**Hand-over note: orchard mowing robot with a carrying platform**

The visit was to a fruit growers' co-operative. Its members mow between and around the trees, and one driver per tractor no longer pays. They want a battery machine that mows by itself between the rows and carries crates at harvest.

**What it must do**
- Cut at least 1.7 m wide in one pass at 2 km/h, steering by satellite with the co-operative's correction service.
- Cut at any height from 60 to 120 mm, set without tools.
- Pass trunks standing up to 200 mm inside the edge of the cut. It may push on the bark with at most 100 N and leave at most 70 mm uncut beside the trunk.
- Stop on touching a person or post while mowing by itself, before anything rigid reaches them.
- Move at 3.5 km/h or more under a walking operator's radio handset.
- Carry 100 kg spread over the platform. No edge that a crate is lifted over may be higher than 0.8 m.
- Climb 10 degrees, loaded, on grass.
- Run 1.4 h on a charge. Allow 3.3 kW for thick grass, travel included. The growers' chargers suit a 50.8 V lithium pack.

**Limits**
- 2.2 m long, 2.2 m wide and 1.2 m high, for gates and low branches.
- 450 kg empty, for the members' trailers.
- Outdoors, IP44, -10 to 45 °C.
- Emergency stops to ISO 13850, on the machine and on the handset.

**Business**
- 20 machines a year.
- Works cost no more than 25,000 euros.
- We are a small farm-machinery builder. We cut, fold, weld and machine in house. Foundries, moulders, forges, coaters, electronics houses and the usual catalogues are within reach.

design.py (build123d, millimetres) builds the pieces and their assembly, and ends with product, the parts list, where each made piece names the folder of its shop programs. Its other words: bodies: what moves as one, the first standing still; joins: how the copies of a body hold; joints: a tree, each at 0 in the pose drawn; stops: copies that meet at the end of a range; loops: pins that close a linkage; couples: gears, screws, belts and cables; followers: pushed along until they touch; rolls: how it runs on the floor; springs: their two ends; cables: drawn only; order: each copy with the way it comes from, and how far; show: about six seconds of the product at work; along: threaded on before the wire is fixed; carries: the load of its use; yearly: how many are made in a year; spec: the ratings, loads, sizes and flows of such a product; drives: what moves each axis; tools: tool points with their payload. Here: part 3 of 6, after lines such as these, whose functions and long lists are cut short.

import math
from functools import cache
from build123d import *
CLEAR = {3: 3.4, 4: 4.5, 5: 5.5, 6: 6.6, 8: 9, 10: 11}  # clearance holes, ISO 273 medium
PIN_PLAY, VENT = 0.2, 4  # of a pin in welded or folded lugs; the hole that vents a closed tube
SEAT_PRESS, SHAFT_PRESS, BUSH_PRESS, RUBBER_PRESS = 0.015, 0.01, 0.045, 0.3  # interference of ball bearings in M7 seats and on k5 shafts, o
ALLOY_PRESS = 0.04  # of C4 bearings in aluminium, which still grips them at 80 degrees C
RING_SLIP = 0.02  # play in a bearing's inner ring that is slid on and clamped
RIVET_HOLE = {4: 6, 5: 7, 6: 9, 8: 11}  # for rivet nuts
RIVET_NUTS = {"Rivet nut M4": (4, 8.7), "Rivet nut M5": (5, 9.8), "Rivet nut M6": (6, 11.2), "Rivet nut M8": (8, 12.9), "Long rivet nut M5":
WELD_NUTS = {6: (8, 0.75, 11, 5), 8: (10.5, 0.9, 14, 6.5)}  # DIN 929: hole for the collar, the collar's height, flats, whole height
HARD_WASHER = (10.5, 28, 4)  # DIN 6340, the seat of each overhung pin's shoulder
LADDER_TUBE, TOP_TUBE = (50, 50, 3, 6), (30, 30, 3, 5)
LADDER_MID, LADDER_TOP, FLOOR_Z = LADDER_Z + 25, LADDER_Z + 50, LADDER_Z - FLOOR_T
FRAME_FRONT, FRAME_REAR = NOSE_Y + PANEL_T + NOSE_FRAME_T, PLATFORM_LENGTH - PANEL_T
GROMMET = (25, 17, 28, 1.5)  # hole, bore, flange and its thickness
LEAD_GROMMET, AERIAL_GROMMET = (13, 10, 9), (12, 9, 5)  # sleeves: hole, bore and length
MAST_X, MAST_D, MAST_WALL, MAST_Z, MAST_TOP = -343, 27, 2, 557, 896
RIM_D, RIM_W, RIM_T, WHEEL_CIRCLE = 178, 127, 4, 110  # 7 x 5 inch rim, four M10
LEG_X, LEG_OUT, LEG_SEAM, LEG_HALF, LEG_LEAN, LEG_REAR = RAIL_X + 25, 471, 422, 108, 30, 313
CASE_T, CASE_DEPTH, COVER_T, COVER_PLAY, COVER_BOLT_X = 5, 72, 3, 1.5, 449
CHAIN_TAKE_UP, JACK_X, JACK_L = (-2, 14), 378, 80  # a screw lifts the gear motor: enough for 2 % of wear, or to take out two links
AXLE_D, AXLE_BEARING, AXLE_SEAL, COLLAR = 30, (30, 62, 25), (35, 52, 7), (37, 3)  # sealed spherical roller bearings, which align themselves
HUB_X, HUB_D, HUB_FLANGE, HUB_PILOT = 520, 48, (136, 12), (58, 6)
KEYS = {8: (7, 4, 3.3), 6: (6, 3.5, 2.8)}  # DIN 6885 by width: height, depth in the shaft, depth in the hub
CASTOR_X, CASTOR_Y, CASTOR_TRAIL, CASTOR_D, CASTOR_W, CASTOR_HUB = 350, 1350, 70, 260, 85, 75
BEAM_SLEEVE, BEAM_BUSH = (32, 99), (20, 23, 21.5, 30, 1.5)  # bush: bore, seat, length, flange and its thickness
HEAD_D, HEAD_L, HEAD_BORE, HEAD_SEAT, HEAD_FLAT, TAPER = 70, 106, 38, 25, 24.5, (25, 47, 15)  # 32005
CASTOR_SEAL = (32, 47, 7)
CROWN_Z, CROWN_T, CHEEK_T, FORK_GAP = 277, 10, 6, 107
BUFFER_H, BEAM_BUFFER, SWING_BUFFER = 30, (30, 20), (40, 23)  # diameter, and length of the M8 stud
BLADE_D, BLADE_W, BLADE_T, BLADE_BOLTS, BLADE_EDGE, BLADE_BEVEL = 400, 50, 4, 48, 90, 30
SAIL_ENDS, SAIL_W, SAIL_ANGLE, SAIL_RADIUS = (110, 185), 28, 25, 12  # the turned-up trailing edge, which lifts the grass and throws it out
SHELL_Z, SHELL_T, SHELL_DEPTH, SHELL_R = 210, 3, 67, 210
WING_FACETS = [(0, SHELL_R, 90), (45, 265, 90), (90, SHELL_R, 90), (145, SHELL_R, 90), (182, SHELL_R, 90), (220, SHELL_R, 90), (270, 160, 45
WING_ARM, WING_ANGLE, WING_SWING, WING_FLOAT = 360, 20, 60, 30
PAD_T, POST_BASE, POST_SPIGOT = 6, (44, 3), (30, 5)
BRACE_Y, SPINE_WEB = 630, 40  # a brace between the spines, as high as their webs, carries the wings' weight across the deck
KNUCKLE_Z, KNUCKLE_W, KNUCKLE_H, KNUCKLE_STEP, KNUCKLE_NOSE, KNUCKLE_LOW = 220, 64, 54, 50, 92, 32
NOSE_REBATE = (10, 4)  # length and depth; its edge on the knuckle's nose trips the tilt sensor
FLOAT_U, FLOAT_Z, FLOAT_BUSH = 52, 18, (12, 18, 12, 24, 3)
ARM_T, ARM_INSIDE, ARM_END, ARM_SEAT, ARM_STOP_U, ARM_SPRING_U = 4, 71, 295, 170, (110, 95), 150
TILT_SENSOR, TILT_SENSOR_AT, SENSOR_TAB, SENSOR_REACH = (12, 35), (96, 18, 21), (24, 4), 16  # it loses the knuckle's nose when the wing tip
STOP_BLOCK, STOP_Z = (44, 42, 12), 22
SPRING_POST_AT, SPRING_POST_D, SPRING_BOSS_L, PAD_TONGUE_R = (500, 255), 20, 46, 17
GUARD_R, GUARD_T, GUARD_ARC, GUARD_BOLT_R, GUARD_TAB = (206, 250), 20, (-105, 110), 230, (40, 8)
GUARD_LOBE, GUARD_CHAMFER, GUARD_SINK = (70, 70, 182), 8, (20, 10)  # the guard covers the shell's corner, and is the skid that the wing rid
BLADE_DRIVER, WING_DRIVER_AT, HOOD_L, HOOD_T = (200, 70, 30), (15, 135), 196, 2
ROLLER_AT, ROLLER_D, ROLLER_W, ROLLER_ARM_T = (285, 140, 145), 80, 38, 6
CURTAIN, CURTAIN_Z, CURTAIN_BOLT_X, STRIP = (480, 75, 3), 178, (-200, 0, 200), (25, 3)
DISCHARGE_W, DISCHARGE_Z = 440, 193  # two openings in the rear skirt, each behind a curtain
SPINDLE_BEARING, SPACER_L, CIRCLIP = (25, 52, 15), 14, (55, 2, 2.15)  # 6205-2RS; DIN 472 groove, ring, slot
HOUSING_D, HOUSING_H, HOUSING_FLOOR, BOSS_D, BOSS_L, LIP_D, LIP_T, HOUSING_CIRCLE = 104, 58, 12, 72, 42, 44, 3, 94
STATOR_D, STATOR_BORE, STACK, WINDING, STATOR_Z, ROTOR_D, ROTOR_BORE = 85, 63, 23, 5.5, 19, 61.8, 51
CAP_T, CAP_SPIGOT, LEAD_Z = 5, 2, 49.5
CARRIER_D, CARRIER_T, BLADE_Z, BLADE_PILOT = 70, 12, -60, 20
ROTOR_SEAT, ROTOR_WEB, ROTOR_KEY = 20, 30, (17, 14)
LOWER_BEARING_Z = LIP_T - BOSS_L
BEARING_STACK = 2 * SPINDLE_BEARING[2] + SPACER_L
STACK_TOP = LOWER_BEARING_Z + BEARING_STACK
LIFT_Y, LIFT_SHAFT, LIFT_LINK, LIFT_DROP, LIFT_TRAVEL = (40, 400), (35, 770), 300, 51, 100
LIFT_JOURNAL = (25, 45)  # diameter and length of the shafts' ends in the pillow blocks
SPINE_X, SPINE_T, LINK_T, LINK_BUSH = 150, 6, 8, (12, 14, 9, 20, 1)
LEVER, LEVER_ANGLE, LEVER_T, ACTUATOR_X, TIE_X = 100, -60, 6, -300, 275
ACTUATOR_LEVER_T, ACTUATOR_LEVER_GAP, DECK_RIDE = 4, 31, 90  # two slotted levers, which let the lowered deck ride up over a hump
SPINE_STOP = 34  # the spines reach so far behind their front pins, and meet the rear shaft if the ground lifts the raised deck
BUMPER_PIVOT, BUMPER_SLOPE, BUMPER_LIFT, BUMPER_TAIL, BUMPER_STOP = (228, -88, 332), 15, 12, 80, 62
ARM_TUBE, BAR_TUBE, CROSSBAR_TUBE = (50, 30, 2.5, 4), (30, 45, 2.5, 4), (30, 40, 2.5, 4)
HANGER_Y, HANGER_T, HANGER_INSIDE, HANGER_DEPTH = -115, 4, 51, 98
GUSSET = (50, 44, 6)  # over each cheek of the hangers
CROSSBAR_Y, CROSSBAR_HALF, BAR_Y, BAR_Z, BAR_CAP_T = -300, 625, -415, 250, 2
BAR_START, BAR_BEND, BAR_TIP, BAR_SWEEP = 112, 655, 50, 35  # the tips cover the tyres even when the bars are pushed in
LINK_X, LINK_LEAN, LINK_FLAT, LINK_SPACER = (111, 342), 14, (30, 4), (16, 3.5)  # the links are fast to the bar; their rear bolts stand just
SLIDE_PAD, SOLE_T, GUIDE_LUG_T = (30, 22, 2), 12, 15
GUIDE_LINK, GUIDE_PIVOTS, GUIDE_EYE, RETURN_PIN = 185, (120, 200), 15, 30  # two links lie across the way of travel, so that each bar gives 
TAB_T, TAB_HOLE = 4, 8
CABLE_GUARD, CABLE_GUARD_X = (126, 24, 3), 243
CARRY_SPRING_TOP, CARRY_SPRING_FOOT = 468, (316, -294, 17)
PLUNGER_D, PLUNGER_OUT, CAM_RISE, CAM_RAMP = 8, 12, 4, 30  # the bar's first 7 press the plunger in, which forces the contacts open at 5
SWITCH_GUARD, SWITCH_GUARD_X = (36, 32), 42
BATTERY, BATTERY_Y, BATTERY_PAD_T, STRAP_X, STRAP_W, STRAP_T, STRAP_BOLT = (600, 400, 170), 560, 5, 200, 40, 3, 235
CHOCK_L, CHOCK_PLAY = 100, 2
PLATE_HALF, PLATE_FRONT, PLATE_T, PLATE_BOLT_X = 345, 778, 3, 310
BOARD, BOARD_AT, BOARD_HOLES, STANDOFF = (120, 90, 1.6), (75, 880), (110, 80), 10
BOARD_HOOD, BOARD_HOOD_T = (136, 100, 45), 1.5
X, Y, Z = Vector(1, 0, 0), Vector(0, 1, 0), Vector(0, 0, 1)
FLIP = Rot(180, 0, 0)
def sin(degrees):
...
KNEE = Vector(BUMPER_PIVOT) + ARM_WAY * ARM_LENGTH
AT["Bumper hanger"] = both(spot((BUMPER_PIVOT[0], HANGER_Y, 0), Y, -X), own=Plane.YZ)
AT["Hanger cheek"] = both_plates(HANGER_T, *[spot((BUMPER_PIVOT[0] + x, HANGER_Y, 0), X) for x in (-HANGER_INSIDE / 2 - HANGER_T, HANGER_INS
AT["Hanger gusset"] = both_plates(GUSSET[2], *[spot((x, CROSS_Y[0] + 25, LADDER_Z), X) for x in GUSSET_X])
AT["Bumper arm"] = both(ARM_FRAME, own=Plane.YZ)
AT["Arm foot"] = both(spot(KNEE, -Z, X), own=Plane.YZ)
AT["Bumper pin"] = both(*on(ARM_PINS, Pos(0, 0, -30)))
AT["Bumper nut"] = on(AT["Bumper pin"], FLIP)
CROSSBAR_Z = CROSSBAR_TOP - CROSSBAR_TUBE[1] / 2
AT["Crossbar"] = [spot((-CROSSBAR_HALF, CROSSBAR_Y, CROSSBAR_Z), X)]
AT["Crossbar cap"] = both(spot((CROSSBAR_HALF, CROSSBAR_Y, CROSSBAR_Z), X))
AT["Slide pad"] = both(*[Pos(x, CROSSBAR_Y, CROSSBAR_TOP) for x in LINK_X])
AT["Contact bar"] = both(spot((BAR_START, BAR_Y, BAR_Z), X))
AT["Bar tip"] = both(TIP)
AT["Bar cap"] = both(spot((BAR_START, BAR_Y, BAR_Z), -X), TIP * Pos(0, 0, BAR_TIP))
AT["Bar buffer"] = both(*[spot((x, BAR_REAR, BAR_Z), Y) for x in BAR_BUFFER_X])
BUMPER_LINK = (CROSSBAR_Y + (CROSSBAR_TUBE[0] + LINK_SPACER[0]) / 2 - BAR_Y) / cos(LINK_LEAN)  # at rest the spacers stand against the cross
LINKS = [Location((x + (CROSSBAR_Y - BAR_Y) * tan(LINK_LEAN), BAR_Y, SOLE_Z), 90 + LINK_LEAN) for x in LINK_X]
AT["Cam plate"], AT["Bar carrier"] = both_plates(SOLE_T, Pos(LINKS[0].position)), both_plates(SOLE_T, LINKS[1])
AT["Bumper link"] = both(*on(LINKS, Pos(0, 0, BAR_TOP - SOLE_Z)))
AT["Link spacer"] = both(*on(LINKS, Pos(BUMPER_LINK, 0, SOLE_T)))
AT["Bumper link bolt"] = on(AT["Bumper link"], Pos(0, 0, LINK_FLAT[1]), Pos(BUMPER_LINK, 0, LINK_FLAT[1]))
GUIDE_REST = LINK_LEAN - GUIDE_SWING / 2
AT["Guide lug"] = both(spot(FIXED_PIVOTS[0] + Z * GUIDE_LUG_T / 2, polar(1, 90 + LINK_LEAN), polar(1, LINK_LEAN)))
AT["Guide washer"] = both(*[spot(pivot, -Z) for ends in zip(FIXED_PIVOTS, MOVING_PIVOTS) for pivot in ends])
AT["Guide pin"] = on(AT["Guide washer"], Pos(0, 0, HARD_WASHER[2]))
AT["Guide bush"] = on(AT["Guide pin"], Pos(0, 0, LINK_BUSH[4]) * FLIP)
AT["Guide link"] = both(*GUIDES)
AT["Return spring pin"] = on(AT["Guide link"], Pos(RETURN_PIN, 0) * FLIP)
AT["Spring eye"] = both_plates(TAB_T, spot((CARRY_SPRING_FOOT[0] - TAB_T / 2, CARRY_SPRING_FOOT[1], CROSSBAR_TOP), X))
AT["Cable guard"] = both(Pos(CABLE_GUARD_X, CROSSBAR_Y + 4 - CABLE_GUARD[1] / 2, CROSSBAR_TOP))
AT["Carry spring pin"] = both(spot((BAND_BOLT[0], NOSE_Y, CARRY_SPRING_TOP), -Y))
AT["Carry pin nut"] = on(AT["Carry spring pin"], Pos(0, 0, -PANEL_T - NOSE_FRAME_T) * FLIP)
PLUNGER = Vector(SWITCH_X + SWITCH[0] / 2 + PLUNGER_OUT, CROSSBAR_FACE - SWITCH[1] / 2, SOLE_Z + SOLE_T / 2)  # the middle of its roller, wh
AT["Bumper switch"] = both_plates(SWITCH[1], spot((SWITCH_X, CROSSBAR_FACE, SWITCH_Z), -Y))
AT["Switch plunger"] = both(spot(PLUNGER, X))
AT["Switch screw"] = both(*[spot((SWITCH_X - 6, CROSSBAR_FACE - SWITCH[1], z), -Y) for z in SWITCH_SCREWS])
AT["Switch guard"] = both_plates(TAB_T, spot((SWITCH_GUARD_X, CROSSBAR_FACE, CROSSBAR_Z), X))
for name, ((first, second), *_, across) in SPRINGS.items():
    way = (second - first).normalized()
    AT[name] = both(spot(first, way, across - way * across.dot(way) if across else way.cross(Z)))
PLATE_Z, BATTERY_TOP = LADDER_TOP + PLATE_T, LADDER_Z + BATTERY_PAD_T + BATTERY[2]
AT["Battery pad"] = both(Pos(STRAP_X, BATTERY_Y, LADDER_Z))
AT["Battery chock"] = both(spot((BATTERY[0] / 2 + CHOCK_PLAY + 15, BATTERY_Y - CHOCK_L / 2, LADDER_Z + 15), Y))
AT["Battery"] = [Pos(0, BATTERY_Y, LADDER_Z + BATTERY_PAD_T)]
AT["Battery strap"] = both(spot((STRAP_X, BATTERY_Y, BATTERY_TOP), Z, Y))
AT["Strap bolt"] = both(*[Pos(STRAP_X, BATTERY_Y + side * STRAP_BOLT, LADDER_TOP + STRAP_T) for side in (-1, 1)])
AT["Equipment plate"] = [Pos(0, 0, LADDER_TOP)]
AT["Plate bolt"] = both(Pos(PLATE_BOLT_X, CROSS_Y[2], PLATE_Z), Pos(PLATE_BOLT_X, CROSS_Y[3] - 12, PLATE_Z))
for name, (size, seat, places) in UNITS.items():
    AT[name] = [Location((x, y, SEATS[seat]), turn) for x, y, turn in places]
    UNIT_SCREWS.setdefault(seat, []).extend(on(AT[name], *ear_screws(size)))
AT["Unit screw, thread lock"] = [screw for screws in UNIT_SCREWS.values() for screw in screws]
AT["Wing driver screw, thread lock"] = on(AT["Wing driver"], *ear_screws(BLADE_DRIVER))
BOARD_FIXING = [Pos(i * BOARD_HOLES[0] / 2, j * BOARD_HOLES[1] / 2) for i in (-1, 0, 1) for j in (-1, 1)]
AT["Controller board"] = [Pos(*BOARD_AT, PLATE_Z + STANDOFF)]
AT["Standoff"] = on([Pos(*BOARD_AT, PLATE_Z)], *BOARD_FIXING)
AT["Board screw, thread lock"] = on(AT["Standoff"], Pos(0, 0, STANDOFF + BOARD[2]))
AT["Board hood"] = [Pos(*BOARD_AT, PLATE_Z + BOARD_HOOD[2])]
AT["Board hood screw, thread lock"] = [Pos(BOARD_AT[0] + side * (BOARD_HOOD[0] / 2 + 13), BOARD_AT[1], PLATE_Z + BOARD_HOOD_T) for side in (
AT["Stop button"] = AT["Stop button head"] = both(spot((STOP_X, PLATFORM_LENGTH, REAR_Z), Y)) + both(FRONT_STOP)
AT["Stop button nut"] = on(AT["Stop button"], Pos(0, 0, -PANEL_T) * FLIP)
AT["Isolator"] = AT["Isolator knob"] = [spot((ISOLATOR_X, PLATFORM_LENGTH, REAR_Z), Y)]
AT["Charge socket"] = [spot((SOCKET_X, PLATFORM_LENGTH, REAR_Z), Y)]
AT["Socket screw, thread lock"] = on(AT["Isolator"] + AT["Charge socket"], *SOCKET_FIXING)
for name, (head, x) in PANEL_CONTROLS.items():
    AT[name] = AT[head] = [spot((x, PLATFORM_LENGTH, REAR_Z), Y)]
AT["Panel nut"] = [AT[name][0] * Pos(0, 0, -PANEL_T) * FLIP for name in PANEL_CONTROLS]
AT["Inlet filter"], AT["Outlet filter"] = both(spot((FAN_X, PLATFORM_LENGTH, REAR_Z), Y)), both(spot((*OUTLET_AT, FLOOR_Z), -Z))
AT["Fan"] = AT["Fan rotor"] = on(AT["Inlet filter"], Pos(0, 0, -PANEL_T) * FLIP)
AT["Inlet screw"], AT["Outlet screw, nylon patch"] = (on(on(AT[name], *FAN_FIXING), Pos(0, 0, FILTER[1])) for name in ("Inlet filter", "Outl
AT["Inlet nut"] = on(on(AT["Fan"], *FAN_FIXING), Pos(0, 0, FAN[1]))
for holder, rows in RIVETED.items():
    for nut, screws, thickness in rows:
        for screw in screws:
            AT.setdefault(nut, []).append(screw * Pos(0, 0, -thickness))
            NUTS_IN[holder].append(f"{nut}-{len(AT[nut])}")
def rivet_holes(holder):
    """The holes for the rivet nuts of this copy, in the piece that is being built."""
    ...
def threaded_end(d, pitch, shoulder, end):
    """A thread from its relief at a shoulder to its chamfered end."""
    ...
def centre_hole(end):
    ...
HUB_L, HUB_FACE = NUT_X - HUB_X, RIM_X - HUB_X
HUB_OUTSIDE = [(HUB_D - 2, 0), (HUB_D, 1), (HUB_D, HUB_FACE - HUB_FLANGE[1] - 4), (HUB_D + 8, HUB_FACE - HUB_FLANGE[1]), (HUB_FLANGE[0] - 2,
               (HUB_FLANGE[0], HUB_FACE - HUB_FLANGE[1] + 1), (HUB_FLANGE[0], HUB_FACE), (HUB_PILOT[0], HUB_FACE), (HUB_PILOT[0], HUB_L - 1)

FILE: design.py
HUB_BORE = ring(AXLE_D, HUB_D, 0, HUB_L)[1]


@cache
def make_wheel_hub():
    with BuildPart() as hub:
        turned(HUB_OUTSIDE, HUB_BORE)
        keyway(8, AXLE_D)
        with Locations(*circle_of(WHEEL_CIRCLE, 4)):
            Hole(10 / 2)
    return hub.part


# ---------------------------------------------------------------- Castors


def make_castor_beam():
    place = AT["Castor beam"][0]
    with BuildPart() as beam:
        extrude(box_section(LADDER_TUBE), amount=2 * BEAM_HALF)
        drill(place, on(AT["Beam sleeve"], FLIP), BEAM_SLEEVE[0], BEAM_SLEEVE[1])
        rivet_holes("Castor beam-1")
    return beam.part


BEAM_SLEEVE_SECTION = ring(BEAM_BUSH[1], BEAM_SLEEVE[0] - 0.2, 0, BEAM_SLEEVE[1])


def make_beam_sleeve():
    with BuildPart() as sleeve:
        turned(*BEAM_SLEEVE_SECTION)
    return sleeve.part


HEAD_OUTSIDE = ring(HEAD_BORE, HEAD_D, 0, HEAD_L, 1)[0]
TAPER_SEAT = TAPER[1] - 0.04  # P7, as for wheel hubs
HEAD_INSIDE = [(TAPER_SEAT + 2, HEAD_L), (TAPER_SEAT, HEAD_L - 1), (TAPER_SEAT, HEAD_L - HEAD_SEAT), (HEAD_BORE, HEAD_L - HEAD_SEAT),
               (HEAD_BORE, HEAD_SEAT), (TAPER_SEAT, HEAD_SEAT), (TAPER_SEAT, 1), (TAPER_SEAT + 2, 0)]
HEAD_NOTCH = LADDER_TUBE[1] + 0.4


@cache
def make_castor_head():
    with BuildPart() as head:
        turned(HEAD_OUTSIDE, HEAD_INSIDE)
        with Locations((0, 0, HEAD_L / 2)):
            with Locations((HEAD_FLAT, 0)):
                Box(HEAD_D, HEAD_D, HEAD_NOTCH, align=(Align.MIN, Align.CENTER, Align.CENTER), mode=Mode.SUBTRACT)
    return head.part


STEM_SPIGOT, STEM_COLLAR, STEM_SEAT_Z, STEM_THREAD_Z, STEM_L = 30, (48, CROWN_T + 4), STEM_SHOULDER - CROWN_Z, STEM_NUT_Z - CROWN_Z - 4, STEM_NUT_Z - CROWN_Z + 30
STEM_PROFILE = [(STEM_SPIGOT - 2, 0), (STEM_SPIGOT, 1), (STEM_SPIGOT, CROWN_T), (STEM_COLLAR[0], CROWN_T), STEM_COLLAR, (CASTOR_SEAL[0], STEM_COLLAR[1]), (CASTOR_SEAL[0], STEM_SEAT_Z), (TAPER[0] - RING_SLIP, STEM_SEAT_Z),
                (TAPER[0] - RING_SLIP, STEM_THREAD_Z - 1), (TAPER[0] - RING_SLIP - 2, STEM_THREAD_Z), *threaded_end(20, 2.5, STEM_THREAD_Z, STEM_L)]


@cache
def make_castor_stem():
    with BuildPart() as stem:
        turned([(0, 0)], STEM_PROFILE, centre_hole(STEM_L))
    return stem.part


FORK_Y = (-35, 60)


@cache
def make_fork_crown():
    with BuildPart() as crown:
        block(span(FORK_GAP), FORK_Y, (0, CROWN_T))
        Hole((STEM_SPIGOT + 0.3) / 2)
    return crown.part


@cache
def make_fork_cheek():
    top, (front, rear) = CROWN_Z + CROWN_T - CASTOR_AXLE_Z, (y - CASTOR_TRAIL for y in FORK_Y)
    with BuildPart() as cheek:
        extrude(rounded_outline((0, 0, 26), (rear, top - 5, 5), (front, top - 5, 5)), amount=CHEEK_T)
        Hole((20 + PIN_PLAY) / 2)
    return cheek.part


WHEEL_SPACER = ring(20.2, 26, 0, WHEEL_SPACER_L)


@cache
def make_wheel_spacer():
    with BuildPart() as spacer:
        turned(*WHEEL_SPACER)
    return spacer.part


# ---------------------------------------------------------------- Deck lift: two shafts with parallel links


LIFT_SEAT = LIFT_JOURNAL[0] - RING_SLIP
LIFT_SHAFT_END = [(LIFT_SEAT - 2, 0), (LIFT_SEAT, 1), (LIFT_SEAT, LIFT_JOURNAL[1]), (LIFT_SHAFT[0], LIFT_JOURNAL[1] + (LIFT_SHAFT[0] - LIFT_SEAT) / 2)]
LIFT_SHAFT_ENDS = LIFT_SHAFT_END, [(d, LIFT_SHAFT[1] - z) for d, z in reversed(LIFT_SHAFT_END)]


@cache
def make_lift_shaft():
    with BuildPart() as shaft:
        turned([(0, 0)], *LIFT_SHAFT_ENDS, [(0, LIFT_SHAFT[1])])
    return shaft.part


def link_plate(length, t, first, second):
    """A flat link between two eyes, each given as (outside radius, hole)."""
    with BuildPart() as link:
        extrude(rounded_outline((0, 0, first[0]), (length, 0, second[0])), amount=t)
        for x, (_, hole) in ((0, first), (length, second)):
            with Locations((x, 0)):
                Hole(hole / 2)
    return link.part


@cache
def make_lift_link():
    return link_plate(LIFT_LINK, LINK_T, (28, LIFT_SHAFT[0] + 0.3), (17, LINK_BUSH[1]))


@cache
def make_lift_lever():
    return link_plate(LEVER, LEVER_T, (30, LIFT_SHAFT[0] + 0.3), (14, 10 + PIN_PLAY))


@cache
def make_actuator_lever():
    """The actuator's rod passes between two of them. The deck's weight holds the slots' rear ends against its pin."""
    sweep = LINK_RIDING - LINK_LOW
    end = polar(LEVER, sweep)
    with BuildPart() as lever:
        with BuildSketch():
            add(rounded_outline((0, 0, 30), (end.X, end.Y, 16), (LEVER, 0, 16)))
            with BuildLine(mode=Mode.PRIVATE):
                path = CenterArc((0, 0), LEVER, sweep, -sweep)
            SlotArc(path, 10 + 2 * PIN_PLAY, mode=Mode.SUBTRACT)
        extrude(amount=ACTUATOR_LEVER_T)
        Hole((LIFT_SHAFT[0] + 0.3) / 2)
    return lever.part


def make_tie_bar():
    return link_plate(LIFT_Y[1] - LIFT_Y[0], LINK_T, (15, LINK_BUSH[1]), (15, LINK_BUSH[1]))


# ---------------------------------------------------------------- Centre deck


def make_deck_shell():
    """Its corners are welded shut, so that the skirt carries the wings as one ring."""
    facets = [(-90, SHELL_R, 90), *DECK_SIDE, DECK_REAR, *[(180 - way, crease, fold) for way, crease, fold in reversed(DECK_SIDE)]]
    place = AT["Deck shell"][0]
    with BuildPart() as shell:
        add(tray(facets, SHELL_DEPTH, SHELL_T))
        drill(place, SPINDLES[1:4], BOSS_D + 0.4, SHELL_T)
        drill(place, AT["Spindle bolt, thread lock"][4:16], CLEAR[6], SHELL_T)
        with Locations(*[place.inverse() * curtain * Pos(0, -STRIP[0] / 2) for curtain in AT["Debris curtain"][1:]]):
            Box(DISCHARGE_W, SHELL_DEPTH, 4 * SHELL_T, align=(Align.CENTER, Align.MAX, Align.CENTER), mode=Mode.SUBTRACT)
        rivet_holes("Deck shell-1")
    return shell.part


@cache
def make_deck_spine():
    (front, height), (rear, _) = ((pin.position.Y, pin.position.Z - SHELL_Z) for pin in DECK_PINS)
    start, end, web = SKIRT_Y + 15, rear + 24, SPINE_WEB
    with BuildPart() as spine:
        with BuildSketch() as outline:
            add(shape((start, 0), (end, 0), (end, height + 20), (rear - 16, height + 20), (rear - 80, web), (front + SPINE_STOP + 64, web), (front + SPINE_STOP, height + 20), (front - 16, height + 20), (start, 15)))
            fillet(outline.vertices().filter_by_position(Axis.Y, web - 1, height + 21), 15)
            with Locations((front, height), (rear, height)):
                Circle((10 + PIN_PLAY) / 2, mode=Mode.SUBTRACT)
        extrude(amount=SPINE_T)
    return spine.part


def make_deck_brace():
    with BuildPart() as brace:
        block((-SPINE_X, SPINE_X), (0, SPINE_WEB), (0, SPINE_T))
    return brace.part


@cache
def make_pivot_pad():
    """It carries the wing's post and stops, and on a tongue the post of its spring."""
    inner = SPINE_X + SPINE_T - WING_PIVOT.X
    first, second = ((stop * Pos(0, 0, STOP_BLOCK[2] / 2)).position - WING_PIVOT for stop in SWING_STOPS)
    anchor = Vector(SPRING_POST_AT) - WING_PIVOT
    with BuildPart() as pad:
        with BuildSketch() as outline:
            add(rounded_outline((inner + 10, -10, 10), (first.X, first.Y, 30), (second.X, second.Y, 30), (inner + 10, second.Y + 20, 10)))
            add(rounded_outline((anchor.X, anchor.Y, PAD_TONGUE_R), (first.X, first.Y, 30)))
            fillet(outline.vertices().sort_by_distance((0, 0, 0))[0], 10)
        extrude(amount=PAD_T)
        Hole((POST_SPIGOT[0] + 0.3) / 2)
    return pad.part


@cache
def make_stop_block():
    with BuildPart() as stop:
        block(span(STOP_BLOCK[0]), (-STOP_Z, STOP_BLOCK[1] - STOP_Z), (0, STOP_BLOCK[2]))
        fillet(stop.edges().filter_by(Axis.Z).group_by(Axis.Y)[-1], 12)
        Hole(CLEAR[8] / 2)
    return stop.part


SPRING_POST_L, SPRING_POST_THREAD = ANCHOR_Z - PAD_Z, (8, 15)


@cache
def make_spring_post():
    with BuildPart() as post:
        rod(SPRING_POST_D, 0, SPRING_POST_L)
        tap(Location(), [Pos(0, 0, SPRING_POST_L)], *SPRING_POST_THREAD)
    return post.part


@cache
def make_roller_arm():
    """It is welded to the skirt and along the deck's top."""
    skirt, top, tail = SKIRT_Y - ROLLER_AT[1], SHELL_Z - ROLLER_AT[2], 90
    with BuildPart() as arm:
        with BuildSketch():
            add(rounded_outline((0, 0, 16), (skirt - 3, 3, 3), (skirt + tail, top, 8), (skirt - 6, top + 12, 12)))
            with Locations((skirt, top)):
                Rectangle(2 * tail, 2 * top, align=(Align.MIN, Align.MAX), mode=Mode.SUBTRACT)
        extrude(amount=ROLLER_ARM_T)
        Hole((10 + PIN_PLAY) / 2)
    return arm.part


ROLLER_OUTSIDE, ROLLER_BORE = ring(12.2, ROLLER_D, *span(ROLLER_W), 6)[0], ring(12.2, ROLLER_D, *span(ROLLER_W))[1]


@cache
def make_scalp_roller():
    with BuildPart() as roller:
        turned(ROLLER_OUTSIDE, ROLLER_BORE)
    return roller.part


def make_debris_curtain():
    with BuildPart() as curtain:
        block(span(CURTAIN[0]), (STRIP[0] / 2 - CURTAIN[1], STRIP[0] / 2), (0, CURTAIN[2]), 5)
        with Locations(*[(x, 0) for x in CURTAIN_BOLT_X]):
            Hole(CLEAR[6] / 2)
    return curtain.part


def make_curtain_strip():
    with BuildPart() as strip:
        block(span(CURTAIN[0]), span(STRIP[0]), (0, STRIP[1]), 5)
        with Locations(*[(x, 0) for x in CURTAIN_BOLT_X]):
            Hole(CLEAR[6] / 2)
    return strip.part


# ---------------------------------------------------------------- Wings: a knuckle swings on a post, and the arm floats on the knuckle

POST_SEAT_Z = KNUCKLE_Z + LIP_T - PAD_Z
POST_L, POST_THREAD, POST_D = POST_SEAT_Z + BEARING_STACK - 0.5, 18, SPINDLE_BEARING[0] - RING_SLIP
POST_PROFILE = [(POST_SPIGOT[0] - 2, -POST_SPIGOT[1]), (POST_SPIGOT[0], 1 - POST_SPIGOT[1]), (POST_SPIGOT[0], 0), (POST_BASE[0], 0), POST_BASE,
                (32, POST_BASE[1]), (32, POST_SEAT_Z), (POST_D, POST_SEAT_Z), (POST_D, POST_L - 1), (POST_D - 2, POST_L)]


@cache
def make_wing_post():
    with BuildPart() as post:
        turned(POST_PROFILE, [(10, POST_L), (10, POST_L - POST_THREAD), (8.5, POST_L - POST_THREAD), (8.5, -POST_SPIGOT[1])])
    return post.part


SPINDLE_SEAT, SPINDLE_JOURNAL = SPINDLE_BEARING[1] - ALLOY_PRESS, SPINDLE_BEARING[0] + SHAFT_PRESS


def bearing_seat(lip, mouth):
    """The bore for two bearings and their circlip, from its mouth down to the outer face of its lip."""
    seat, groove = SPINDLE_SEAT, lip + LIP_T + BEARING_STACK
    return [(seat + 2, mouth), (seat, mouth - 1), (seat, groove + CIRCLIP[2]), (CIRCLIP[0], groove + CIRCLIP[2]), (CIRCLIP[0], groove), (seat, groove), (seat, lip + LIP_T), (LIP_D, lip + LIP_T), (LIP_D, lip)]


KNUCKLE_BACK, KNUCKLE_CORNER = -32, 12

@cache
def make_wing_knuckle():
    with BuildPart() as knuckle:
        block((KNUCKLE_BACK, KNUCKLE_NOSE), span(KNUCKLE_W), (0, KNUCKLE_H))
        fillet(knuckle.edges().filter_by(Axis.Z).group_by(Axis.X)[0], KNUCKLE_CORNER)
        block((KNUCKLE_STEP, KNUCKLE_NOSE), span(KNUCKLE_W), (KNUCKLE_LOW, KNUCKLE_H), mode=Mode.SUBTRACT)
        block((KNUCKLE_NOSE - NOSE_REBATE[0], KNUCKLE_NOSE), span(KNUCKLE_W), (KNUCKLE_LOW - NOSE_REBATE[1], KNUCKLE_LOW), mode=Mode.SUBTRACT)
        turned([(0, KNUCKLE_H)], bearing_seat(0, KNUCKLE_H), [(0, 0)], mode=Mode.SUBTRACT)
        with Locations(spot((FLOAT_U, 0, FLOAT_Z), Y)):
            Hole(FLOAT_BUSH[1] / 2)
    return knuckle.part


# The web's rear edge meets the knuckle's step when the wing has floated right up
ARM_WEB_U = FLOAT_U + (KNUCKLE_STEP - FLOAT_U + (ARM_TOP - KNUCKLE_Z - FLOAT_Z) * sin(WING_FLOAT)) / cos(WING_FLOAT)


@cache
def make_wing_arm():
    root, place = ARM_INSIDE / 2 - ARM_T, AT["Wing arm"][1]
    near, far = (ARM_TOP - z - 2 * ARM_T for z in (KNUCKLE_Z + 2, SHELL_Z))
    side = [(FLOAT_U - 16, 0), (ARM_END - 30, 0), (ARM_END, far - 12), (ARM_END, far), (ARM_SEAT, far), (ARM_SEAT - 30, near), (FLOAT_U - 8, near), (FLOAT_U - 16, near - 8)]
    with BuildPart() as arm:
        add(flange((ARM_WEB_U, root), (ARM_END - 30, root), 90, ARM_T, Pos(-ARM_WEB_U, 0) * shape(*side)))
        mirror(about=Plane.XZ)
        block((ARM_WEB_U, ARM_END - 30), (-root, root), (0, ARM_T))
        drill(place, [AT["Float nut"][1]], FLOAT_BUSH[0] + PIN_PLAY, 80)
        drill(place, AT["Wing spring pin"], SPRING_POST_D + 0.3, SPRING_BOSS_L)
    return arm.part


@cache
def make_spring_boss():
    with BuildPart() as boss:
        rod(SPRING_POST_D, 0, SPRING_BOSS_L)
        tap(Location(), [Pos(0, 0, SPRING_BOSS_L)], *SPRING_POST_THREAD)
    return boss.part


@cache
def make_sensor_tab():
    width, t = SENSOR_TAB
    with BuildPart() as tab:
        block(span(width), (-width / 2, KNUCKLE_LOW - TILT_SENSOR_AT[2]), (0, t))
        fillet(tab.edges().filter_by(Axis.Z).group_by(Axis.Y)[0], 8)
        Hole((TILT_SENSOR[0] + 0.3) / 2)
    return tab.part


@cache
def make_right_wing_shell():
    """Its corners are welded shut and dressed, so that the whole skirt takes the knocks of the trunk guard."""
    place = AT["Right wing shell"][0]
    with BuildPart() as shell:
        add(tray([(-way, crease, fold) for way, crease, fold in reversed(WING_FACETS)], SHELL_DEPTH, SHELL_T))
        drill(place, SPINDLES[4:], BOSS_D + 0.4, SHELL_T)
        drill(place, AT["Spindle bolt, thread lock"][16:], CLEAR[6], SHELL_T)
        rivet_holes("Right wing shell-1")
    return shell.part


def make_left_wing_shell():
    return mirror(make_right_wing_shell(), about=Plane.YZ)


@cache
def make_guard_tab():
    with BuildPart() as tab:
        block((0, GUARD_BOLT_OUT + 12), span(GUARD_TAB[0]), (0, GUARD_TAB[1]))
        fillet(tab.edges().filter_by(Axis.Z).group_by(Axis.X)[-1], 12)
        with Locations((GUARD_BOLT_OUT, 0)):
            Hole(6 / 2)
    return tab.part


@cache
def make_left_trunk_guard():
    """It lies upside down: the chamfered face rides on the ground, and the screws are sunk into it."""
    (inside, outside), (start, end) = GUARD_R, GUARD_ARC
    with BuildPart() as guard:
        with BuildSketch() as outline:
            add(rounded_outline((0, 0, outside), GUARD_LOBE))
            Circle(inside, mode=Mode.SUBTRACT)
            add(shape((0, 0), *[polar(2 * outside, way) for way in (end, 180, start)]), mode=Mode.SUBTRACT)
            fillet(outline.vertices().filter_by_position(Axis.X, -outside, -inside / 5), 15)
        extrude(amount=GUARD_T)
        chamfer(guard.edges().group_by(Axis.Z)[-1], GUARD_CHAMFER)
        drill(AT["Left trunk guard"][0], AT["Guard washer"], CLEAR[6], GUARD_T)
        drill(AT["Left trunk guard"][0], on(AT["Guard washer"], FLIP), *GUARD_SINK)
    return guard.part


def make_right_trunk_guard():
    return mirror(make_left_trunk_guard(), about=Plane.YZ)


@cache
def make_driver_hood():
    half, root, depth = HOOD_L / 2, BLADE_DRIVER[1] / 2, BLADE_DRIVER[2] + HOOD_T - 2
    with BuildPart() as hood:
        block((-half, half), (-root, root), (0, HOOD_T))
        add(flange((-half, root), (half, root), 90, HOOD_T, depth - 2 * HOOD_T))
        add(flange((half, -root), (-half, -root), 50, HOOD_T, round(depth / sin(50) - 2 * HOOD_T)))
        drill(AT["Driver hood"][1], AT["Hood screw, thread lock"], CLEAR[5], HOOD_T)
    return hood.part


# ---------------------------------------------------------------- Blade spindle, five alike: a frameless motor straight on the blade's shaft

STATOR_SEAT, POCKET_D = STATOR_D + 0.05, STATOR_D - 3
HOUSING_OUTSIDE = [(BOSS_D - 2, -BOSS_L), (BOSS_D, 1 - BOSS_L), (BOSS_D, 0), (HOUSING_D, 0), (HOUSING_D, HOUSING_H - 0.5), (HOUSING_D - 1, HOUSING_H)]
HOUSING_BORE = [(STATOR_SEAT + 1, HOUSING_H), (STATOR_SEAT, HOUSING_H - 0.5), (STATOR_SEAT, STATOR_Z), (POCKET_D, STATOR_Z), (POCKET_D, HOUSING_FLOOR), *bearing_seat(-BOSS_L, HOUSING_FLOOR)]
HOUSING_THREADS = ((6, 15), (4, 10))  # from below and from above: size and depth


@cache
def make_spindle_housing():
    with BuildPart() as housing:
        turned(HOUSING_OUTSIDE, HOUSING_BORE)
        tap(Location(), on(circle_of(HOUSING_CIRCLE, 4), FLIP), *HOUSING_THREADS[0])
        tap(Location(), circle_of(HOUSING_CIRCLE, 4, z=HOUSING_H), *HOUSING_THREADS[1])
        drill(SPINDLES[0], AT["Lead grommet"][:1], LEAD_GROMMET[0], 12)
    return housing.part


CAP_PILOT = STATOR_D - 0.05
CAP_OUTSIDE = [(CAP_PILOT - 1, -CAP_SPIGOT), (CAP_PILOT, 0.5 - CAP_SPIGOT), (CAP_PILOT, 0), (HOUSING_D, 0), (HOUSING_D, CAP_T - 1), (HOUSING_D - 2, CAP_T)]


@cache
def make_spindle_cap():
    """It goes on with flange sealant."""
    with BuildPart() as cap:
        turned(CAP_OUTSIDE, [(12, CAP_T), (12, -CAP_SPIGOT)])
        with Locations(*circle_of(HOUSING_CIRCLE, 4)):
            Hole(CLEAR[4] / 2)
    return cap.part


CARRIER_Z, SHAFT_TOP, ROTOR_SLIP = BLADE_Z + BLADE_T, ROTOR_WEB + 13, ROTOR_SEAT - 0.03
SHAFT_PROFILE = [(BLADE_PILOT - 2, BLADE_Z), (BLADE_PILOT, BLADE_Z + 1), (BLADE_PILOT, CARRIER_Z), (CARRIER_D, CARRIER_Z), (CARRIER_D, CARRIER_Z + CARRIER_T - 1), (CARRIER_D - 2, CARRIER_Z + CARRIER_T),
                 (32, CARRIER_Z + CARRIER_T), (32, LOWER_BEARING_Z), (SPINDLE_JOURNAL, LOWER_BEARING_Z), (SPINDLE_JOURNAL, STACK_TOP - 1.5), (SPINDLE_JOURNAL - 2, STACK_TOP - 0.5),
                 (ROTOR_SLIP, STACK_TOP - 0.5), (ROTOR_SLIP, ROTOR_WEB - 2.5), (ROTOR_SLIP - 1, ROTOR_WEB - 2), *threaded_end(16, 1.5, ROTOR_WEB - 2, SHAFT_TOP)]


@cache
def make_spindle_shaft():
    with BuildPart() as shaft:
        turned([(0, BLADE_Z)], SHAFT_PROFILE, centre_hole(SHAFT_TOP))
        keyseat(6, ROTOR_KEY[1], ROTOR_KEY[0], ROTOR_SEAT)
        with Locations(*circle_of(BLADE_BOLTS, 2, 0)):
            Hole(10 / 2)
    return shaft.part


ROTOR_Z, ROTOR_TOP, ROTOR_FIT = STATOR_Z - 2, STATOR_Z + STACK + 2, ROTOR_BORE - 0.04
ROTOR_HUB_OUTSIDE = [(31, STACK_TOP), (32, STACK_TOP + 0.5), (32, ROTOR_Z - 3), (ROTOR_BORE + 4, ROTOR_Z - 3), (ROTOR_BORE + 4, ROTOR_Z), (ROTOR_FIT, ROTOR_Z), (ROTOR_FIT, ROTOR_TOP - 1), (ROTOR_FIT - 2, ROTOR_TOP)]
ROTOR_HUB_BORE = [(41, ROTOR_TOP), (40, ROTOR_TOP - 0.5), (40, ROTOR_WEB), (ROTOR_SEAT, ROTOR_WEB), (ROTOR_SEAT, STACK_TOP + 0.5), (ROTOR_SEAT + 1, STACK_TOP)]


@cache
def make_rotor_hub():
    with BuildPart() as hub:
        turned(ROTOR_HUB_OUTSIDE, ROTOR_HUB_BORE)
        keyway(6, ROTOR_SEAT)
    return hub.part


BEARING_SPACER = ring(SPINDLE_BEARING[0] + 0.2, 32, 0, SPACER_L)


@cache
def make_bearing_spacer():
    with BuildPart() as spacer:
        turned(*BEARING_SPACER)
    return spacer.part


EDGE_LAND = 0.5


def blade_blank():
    with BuildPart() as blank:
        with BuildSketch():
            Circle(BLADE_D / 2)
            Rectangle(BLADE_D, BLADE_W, mode=Mode.INTERSECT)
            Circle((BLADE_PILOT + 0.2) / 2, mode=Mode.SUBTRACT)
            with Locations(*circle_of(BLADE_BOLTS, 2, 0)):
                Circle(10.5 / 2, mode=Mode.SUBTRACT)
        extrude(amount=BLADE_T)
        for turn in (0, 180):
            add(flange((SAIL_ENDS[1], -BLADE_W / 2), (SAIL_ENDS[0], -BLADE_W / 2), SAIL_ANGLE, BLADE_T, SAIL_W, Rot(0, 0, turn), SAIL_RADIUS))
    return blank.part


@cache
def make_blade():
    width = (BLADE_T - EDGE_LAND) / tan(BLADE_BEVEL)
    with BuildPart() as blade:
        add(blade_blank())
        for turn in (0, 180):  # both leading edges are bevelled
            with BuildSketch(Plane(polar(BLADE_D / 2 - BLADE_EDGE, turn), x_dir=polar(1, turn + 90), z_dir=polar(1, turn))):
                add(shape((BLADE_W / 2, EDGE_LAND), (BLADE_W / 2, BLADE_T), (BLADE_W / 2 - width, BLADE_T)))
            extrude(amount=BLADE_EDGE, mode=Mode.SUBTRACT)
    return blade.part


# ---------------------------------------------------------------- Bumper

KNEE_MITRE, FOOT_L, BAR_L = (90 - BUMPER_SLOPE) / 2, KNEE.Z - CROSSBAR_Z + CROSSBAR_TUBE[1] / 2, BAR_BEND - BAR_START
LIFTED_SLOPE = BUMPER_SLOPE - BUMPER_LIFT
HANGER_WEB_Z = BUMPER_PIVOT[2] + ARM_TUBE[1] / 2 / cos(LIFTED_SLOPE) - (BUMPER_PIVOT[1] - HANGER_Y - HANGER_T) * tan(LIFTED_SLOPE)  # the raised arm meets this edge


@cache
def make_bumper_hanger():
    """The web between two cheeks, which are too deep to fold from it."""
    with BuildPart() as hanger:
        block(span(HANGER_INSIDE), (HANGER_WEB_Z, FLOOR_Z), (0, HANGER_T))
    return hanger.part


@cache
def make_hanger_cheek():
    low = BUMPER_PIVOT[2] - 20
    with BuildPart() as cheek:
        extrude(shape((0, FLOOR_Z), (0, low + 10), (15, low), (40, low), (HANGER_DEPTH, low + 40), (HANGER_DEPTH, FLOOR_Z)), amount=HANGER_T)
        drill(AT["Hanger cheek"][2], AT["Bumper nut"], 12 + PIN_PLAY, 60)
    return cheek.part


@cache
def make_hanger_gusset():
    length, height, t = GUSSET
    with BuildPart() as gusset:
        extrude(shape((t, 0), (length, 0), (length, t), (t, height), (0, height), (0, t)), amount=t)
    return gusset.part


@cache
def make_bumper_arm():
    with BuildPart() as arm:
        extrude(box_section(ARM_TUBE, -BUMPER_TAIL), amount=BUMPER_TAIL + ARM_LENGTH + 20)
        mitre(ARM_LENGTH, KNEE_MITRE, Keep.BOTTOM, Y)
        with Locations(spot((0, 0, 0), X)):
            Hole((12 + PIN_PLAY) / 2)
    return arm.part


@cache
def make_arm_foot():
    with BuildPart() as foot:
        extrude(box_section(ARM_TUBE, -20), amount=FOOT_L + 20)
        mitre(0, -KNEE_MITRE, Keep.TOP, Y)
    return foot.part


def make_crossbar():
    with BuildPart() as bar:
        extrude(box_section(CROSSBAR_TUBE), amount=2 * CROSSBAR_HALF)
        rivet_holes("Crossbar-1")
    return bar.part


@cache
def make_contact_bar():
    with BuildPart() as bar:
        extrude(box_section(BAR_TUBE), amount=BAR_L + 20)
        mitre(BAR_L, -BAR_SWEEP / 2, Keep.BOTTOM)
        drill(AT["Contact bar"][1], AT["Bumper link bolt"], CLEAR[8], 55)
        rivet_holes("Contact bar-2")
    return bar.part


@cache
def make_bar_tip():
    with BuildPart() as tip:
        extrude(box_section(BAR_TUBE, -20), amount=BAR_TIP + 20)
        mitre(0, BAR_SWEEP / 2, Keep.TOP)
    return tip.part


def tube_cap(section):
    with BuildPart() as cap:
        block(span(section[0]), span(section[1]), (0, BAR_CAP_T), section[3])
    return cap.part


@cache
def make_bar_cap():
    return tube_cap(BAR_TUBE)


@cache
def make_crossbar_cap():
    return tube_cap(CROSSBAR_TUBE)


@cache
def make_bumper_link():
    eye = (LINK_FLAT[0] / 2, CLEAR[8])
    return link_plate(BUMPER_LINK, LINK_FLAT[1], eye, eye)


@cache
def make_link_spacer():
    with BuildPart() as spacer:
        extrude(ring_section(*LINK_SPACER), amount=BAR_TUBE[1])
    return spacer.part


@cache
def make_bar_carrier():
    root = (25, 0, 22)
    with BuildPart() as carrier:
        extrude(rounded_outline((0, 0, 11), root, (GUIDE_PIVOTS[1], 0, GUIDE_EYE), root), amount=SOLE_T)
        with Locations((0, 0), (BUMPER_LINK, 0)):
            Hole(8 / 2)
        with Locations(*[(reach, 0) for reach in GUIDE_PIVOTS]):
            Hole(10 / 2)
    return carrier.part

@cache
def make_cam_plate():
    """A ramp presses the plunger in, and an arc that follows the bar's way keeps it there."""
    roller, tail = PLUNGER - LINKS[0].position - Z * SOLE_T / 2, polar(BUMPER_LINK, 90 + LINK_LEAN)
    contact, ramp = roller + polar(PLUNGER_D / 2, -CAM_RAMP), polar(30, 90 - CAM_RAMP)
    with BuildPart() as cam:
        with BuildSketch():
            add(shape((0, 5), contact + ramp, contact - ramp, ((contact - ramp).X, 5)))
            with Locations(roller - X * CAM_RISE + polar(GUIDE_LINK, GUIDE_REST)):
                Circle(GUIDE_LINK - PLUNGER_D / 2, mode=Mode.INTERSECT)
            add(rounded_outline((0, 0, 11), (tail.X, tail.Y, 12)))
        extrude(amount=SOLE_T)
        with Locations((0, 0), tail):
            Hole(8 / 2)
    return cam.part


GUIDE_SPACING = GUIDE_PIVOTS[1] - GUIDE_PIVOTS[0]
GUIDE_LUG_ENDS = (-HARD_WASHER[1] / 2, GUIDE_SPACING + HARD_WASHER[1] / 2)


@cache
def make_guide_lug():
    with BuildPart() as lug:
        block(span(2 * GUIDE_EYE), span(GUIDE_LUG_T), GUIDE_LUG_ENDS)
        with Locations(*[spot((0, 0, z), Y) for z in (0, GUIDE_SPACING)]):
            Hole(10 / 2)
    return lug.part


@cache
def make_guide_link():
    eye = (GUIDE_EYE, LINK_BUSH[1])
    with BuildPart() as link:
        add(link_plate(GUIDE_LINK, LINK_T, eye, eye))
        with Locations((RETURN_PIN, 0)):
            Hole(6 / 2)
    return link.part


@cache
def make_switch_guard():
    reach, (low, high) = SWITCH_GUARD[0], span(SWITCH_GUARD[1])
    with BuildPart() as guard:
        extrude(shape((0, low), (0, high), (-TAB_T, high), (-reach, low + 2 * TAB_T), (-reach, low)), amount=TAB_T)
        fillet(guard.edges().filter_by(Axis.Z).group_by(Axis.X)[0], 3)
    return guard.part


@cache
def make_spring_eye():
    height = CARRY_SPRING_FOOT[2]
    with BuildPart() as eye:
        extrude(rounded_outline((0, height, 10), (-14, 2, 2), (3, 2, 2)), amount=TAB_T)
        with Locations((0, height)):
            Hole(TAB_HOLE / 2)
        block((-20, 0), (height - TAB_HOLE / 2, height), (0, TAB_T), mode=Mode.SUBTRACT)  # the spring's hook goes in by this slot
    return eye.part


@cache
def make_cable_guard():
    with BuildPart() as guard:
        block(span(CABLE_GUARD[0]), span(CABLE_GUARD[1]), (0, CABLE_GUARD[2]), 4)
    return guard.part


# ---------------------------------------------------------------- Battery and equipment


@cache
def make_battery_pad():
    with BuildPart() as pad:
        block(span(STRAP_W + 20), span(BATTERY[1] - 20), (0, BATTERY_PAD_T), 5)
    return pad.part


@cache
def make_battery_chock():
    with BuildPart() as chock:
        extrude(box_section(TOP_TUBE), amount=CHOCK_L)
    return chock.part


@cache
def make_battery_strap():
    root, leg = BATTERY[1] / 2 + 1 - STRAP_T, BATTERY_TOP - LADDER_TOP - 3 * STRAP_T
    shoulder = ((root, STRAP_W / 2), (root, -STRAP_W / 2), -90, STRAP_T)
    with BuildPart() as strap:
        add(flange(*shoulder, leg))
        add(flange((0, leg), (STRAP_W, leg), 90, STRAP_T, STRAP_BOLT + 15 - root - 3 * STRAP_T, folded(*shoulder)))
        mirror(about=Plane.YZ)
        block((-root, root), span(STRAP_W), (0, STRAP_T))
        drill(AT["Battery strap"][1], AT["Strap bolt"], CLEAR[6], STRAP_T)
    return strap.part


def make_equipment_plate():
    place, notch = AT["Equipment plate"][0], BATTERY_Y + STRAP_BOLT + 20
    with BuildPart() as plate:
        block(span(2 * PLATE_HALF), (PLATE_FRONT, FRAME_REAR - 25), (0, PLATE_T), 6)
        for side in (-1, 1):
            block((side * STRAP_X - STRAP_W, side * STRAP_X + STRAP_W), (PLATE_FRONT - 10, notch), (0, PLATE_T), 5, Mode.SUBTRACT)
        drill(place, AT["Plate bolt"], CLEAR[6], PLATE_T)
        rivet_holes("Equipment plate-1")
        drill(place, AT["Standoff"], 3, PLATE_T)
    return plate.part


def make_board_hood():
    t, root, leg = BOARD_HOOD_T, BOARD_HOOD[0] / 2 - BOARD_HOOD_T, BOARD_HOOD[2] - 3 * BOARD_HOOD_T
    shoulder = ((root, BOARD_HOOD[1] / 2), (root, -BOARD_HOOD[1] / 2), -90, t)
    with BuildPart() as hood:
        add(flange(*shoulder, leg))
        add(flange((0, leg), (BOARD_HOOD[1], leg), 90, t, 20, folded(*shoulder)))
        mirror(about=Plane.YZ)
        block((-root, root), span(BOARD_HOOD[1]), (0, t))
        drill(AT["Board hood"][0], AT["Board hood screw, thread lock"], CLEAR[5], t)
    return hood.part


def make_controller_board():
    with BuildPart() as board:
        block(span(BOARD[0]), span(BOARD[1]), (0, BOARD[2]))
        with Locations(*BOARD_FIXING):
            Hole(3.2 / 2)
    return board.part

# ---------------------------------------------------------------- Standard parts

FLANGE_HEADS = {6: (10, 6.6, 14.2), 8: (13, 8.1, 18), 10: (15, 9.2, 22.3)}  # DIN 6921: flats, height, flange
CAP_HEADS = {3: (5.5, 2.5), 4: (7, 3), 5: (8.5, 4), 6: (10, 5)}  # ISO 4762: head, key
BUTTON_HEADS = {5: (9.5, 2.75, 3), 6: (10.5, 3.3, 4)}  # ISO 7380: head, height, key
SHOULDER_SCREWS = {8: (6, 11, 13, 5.5), 10: (8, 13, 16, 7), 12: (10, 16, 18, 8), 20: (16, 22, 30, 14)}  # ISO 7379: thread, its length, head, its height
LOCK_NUTS = {4: (7, 3.2, 5), 8: (13, 6.8, 9.2), 10: (16, 8.4, 11.4), 16: (24, 14.8, 19.6), 20: (30, 18, 24)}  # flats, hexagon, height


def shank(d, length):
    return [(0, -length), (0.8 * d, -length), (d, 0.1 * d - length), (d, 0)]


@cache
def make_flange_bolt(d, length):
    flats, height, flange = FLANGE_HEADS[d]
    with BuildPart() as bolt:
        turned(shank(d, length), [(flange, 0), (flange, d / 6), (0.9 * flats, d / 3), (0, d / 3)])
        hexagon(flats, d / 12, height)
    return bolt.part


@cache
def make_cap_screw(d, length):
    head, key = CAP_HEADS[d]
    with BuildPart() as screw:
        turned(shank(d, length), [(head, 0), (head, 0.9 * d), (head - 0.2 * d, d), (0, d)])
        hexagon(key, 0.45 * d, d, Mode.SUBTRACT)
    return screw.part


@cache
def make_button_screw(d, length):
    head, height, key = BUTTON_HEADS[d]
    with BuildPart() as screw:
        turned(shank(d, length), [(head, 0), (head, 0.15 * height), (0.9 * head, 0.4 * height), (0.5 * head, height), (0, height)])
        hexagon(key, 0.35 * height, height, Mode.SUBTRACT)
    return screw.part


@cache
def make_shoulder_screw(shoulder, length):
    d, thread, head, height = SHOULDER_SCREWS[shoulder]
    with BuildPart() as screw:
        turned(shank(d, thread), [(shoulder - 0.04, 0), (shoulder - 0.04, length), (head, length), (head, length + height - 0.5), (head - 1, length + height), (0, length + height)])
        hexagon(shoulder / 2, length + height / 2, length + height, Mode.SUBTRACT)
    return screw.part


@cache
def make_grub_screw():
    with BuildPart() as screw:
        turned(shank(6, 6), [(0, 0)])
        hexagon(3, -2.4, 0, Mode.SUBTRACT)
    return screw.part


@cache
def make_lock_nut(d):
    flats, low, height = LOCK_NUTS[d]
    with BuildPart() as nut:
        hexagon(flats, 0, low)
        rod(0.93 * flats, low, height)
        Hole(d / 2)
    return nut.part


@cache
def make_nut(d, flats, height):
    with BuildPart() as nut:
        hexagon(flats, 0, height)
        Hole(d / 2)
    return nut.part


@cache
def make_weld_nut(d):
    hole, collar, flats, height = WELD_NUTS[d]
    with BuildPart() as nut:
        hexagon(flats, 0, height - collar)
        rod(hole - 0.1, -collar, 0)
        Hole(d / 2)
    return nut.part


@cache
def make_jack_screw():
    with BuildPart() as screw:
        turned(shank(8, JACK_L), [(0, 0)])
        hexagon(13, 0, 5.3)
    return screw.part


@cache
def make_rivet_nut(name):
    # As set, flush with the wall; its small sunk head and the fold behind the wall are left out
    d, length = RIVET_NUTS[name]
    neck, thread_top = RIVET_HOLE[d] - d / 4, d + 0.5 - length
    with BuildPart() as nut:
        turned([(neck, 0), (RIVET_HOLE[d], 0), (RIVET_HOLE[d], -length), (d, -length), (d, thread_top), (neck, thread_top)])
    return nut.part


@cache
def make_washer(bore, diameter, height):
    with BuildPart() as washer:
        extrude(ring_section(diameter, (diameter - bore) / 2), amount=height)
    return washer.part


@cache
def make_cover_shim():
    with BuildPart() as shim:
        block(span(20), (LEG_SEAM - COVER_BOLT_X, 8), (0, COVER_PLAY), 2)
        block(span(CLEAR[8]), (-5, 15), (0, COVER_PLAY), 4, Mode.SUBTRACT)
    return shim.part


@cache
def make_key(width, length):
    with BuildPart() as key:
        with BuildSketch():
            SlotOverall(length, width)
        extrude(amount=KEYS[width][0])
    return key.part


def ring_parting(bearing):
    return round(bearing[0] + 0.32 * (bearing[1] - bearing[0]), 1)


@cache
def make_outer_ring(bearing):
    with BuildPart() as outer:
        turned(*ring(ring_parting(bearing) + 0.1, bearing[1], 0, bearing[2]))
    return outer.part


@cache
def make_inner_ring(bearing):
    with BuildPart() as inner:
        turned(*ring(bearing[0], ring_parting(bearing), 0, bearing[2]))
    return inner.part


@cache
def make_castor_bearing_cup():
    with BuildPart() as cup:
        turned([(HEAD_BORE, 0), (TAPER[1] - 1, 0), (TAPER[1], 0.5), (TAPER[1], 11.5), (43.5, 11.5)])
    return cup.part


@cache
def make_castor_bearing_cone():
    with BuildPart() as cone:
        turned([(HEAD_BORE - 0.05, 0), (43.45, 11.5), (36, TAPER[2])], ring(*TAPER[:2], 0, TAPER[2])[1])
    return cone.part


@cache
def make_circlip():
    with BuildPart() as clip:
        with BuildSketch():
            Circle(CIRCLIP[0] / 2)
            with Locations((1, 0)):
                Circle(CIRCLIP[0] / 2 - 4, mode=Mode.SUBTRACT)
            with Locations((CIRCLIP[0] / 2, 0)):
                Rectangle(20, 14, mode=Mode.SUBTRACT)
        extrude(amount=CIRCLIP[1])
    return clip.part


@cache
def make_bush(sizes):
    bore, seat, length, flange, lip = sizes
    with BuildPart() as bush:
        turned([(bore, lip - length), (seat - 0.6, lip - length), (seat + BUSH_PRESS, lip - length + 0.5), (seat + BUSH_PRESS, 0), (flange, 0), (flange, lip), (bore, lip)])
    return bush.part


@cache
def make_shaft_seal(bore, outside, width):
    with BuildPart() as seal:
        turned([(bore + 1, 0), (outside + RUBBER_PRESS, 0), (outside + RUBBER_PRESS, width), (outside - 4, width), (outside - 4, 2), (bore + 4, 2), (bore + 4, width - 1), (bore, width - 1), (bore, 3)])
    return seal.part


@cache
def make_sealing_cap():
    _, outside, width = AXLE_SEAL
    with BuildPart() as cap:
        turned([(0, 0), (outside + RUBBER_PRESS, 0), (outside + RUBBER_PRESS, width), (outside - 4, width), (outside - 4, 2), (0, 2)])
    return cap.part


@cache
def make_grommet(sheet):
    # Its skin, which is pierced smaller than the cable, is left out
    hole, bore, flange, lip = GROMMET
    with BuildPart() as grommet:
        turned([(bore, -lip), (flange - 2, -lip), (flange, 0), (hole, 0), (hole, sheet), (flange, sheet), (flange - 2, sheet + lip), (bore, sheet + lip)])
    return grommet.part


@cache
def make_sleeve_grommet(hole, bore, length):
    with BuildPart() as sleeve:
        turned([(bore, -length), (hole - 1, -length), (hole + RUBBER_PRESS, 1 - length), (hole + RUBBER_PRESS, 0), (hole + 3, 0), (hole + 2, 2), (bore, 2)])
    return sleeve.part


@cache
def make_mast_grommet():
    plug = MAST_D - 2 * MAST_WALL + RUBBER_PRESS
    with BuildPart() as grommet:
        turned([(19, -2), (MAST_D - 1, -2), (MAST_D - 1, 0), (plug, 0), (plug, 9), (plug - 2, 10), (19, 10)])
    return grommet.part


@cache
def make_cable_gland():
    with BuildPart() as gland:
        turned([(0, -8), (12, -8), (12, 5.5), (16.8, 5.5), (16.8, 16), (15.9, 18), (12, 22), (0, 22)])
        hexagon(15, 0, 3.5)
        Hole(5.2 / 2)
    return gland.part


@cache
def make_vent_plug():
    with BuildPart() as plug:
        turned(shank(12, 6), [(12, 3), (16, 3), (16, 6), (14, 7), (0, 7)])
        hexagon(17, 0, 3)
    return plug.part


@cache
def make_buffer(diameter, stud, d=8, height=BUFFER_H):
    with BuildPart() as buffer:
        turned(shank(d, stud), [(diameter, 0), (diameter, height), (0, height)])
    return buffer.part


@cache
def make_slide_pad():
    with BuildPart() as pad:
        block(span(SLIDE_PAD[0]), span(SLIDE_PAD[1]), (0, SLIDE_PAD[2]), 3)
    return pad.part


@cache
def make_tail_plug():
    # Its ribs are drawn as one plain skirt
    side, _, wall, radius = LADDER_TUBE
    with BuildPart() as plug:
        block(span(side), span(side), (0, 5), radius)
        block(span(side - 2 * wall + BUSH_PRESS), span(side - 2 * wall + BUSH_PRESS), (-15, 0), radius - wall)
        block(span(side - 12), span(side - 12), (-15, 0), 2, Mode.SUBTRACT)
    return plug.part
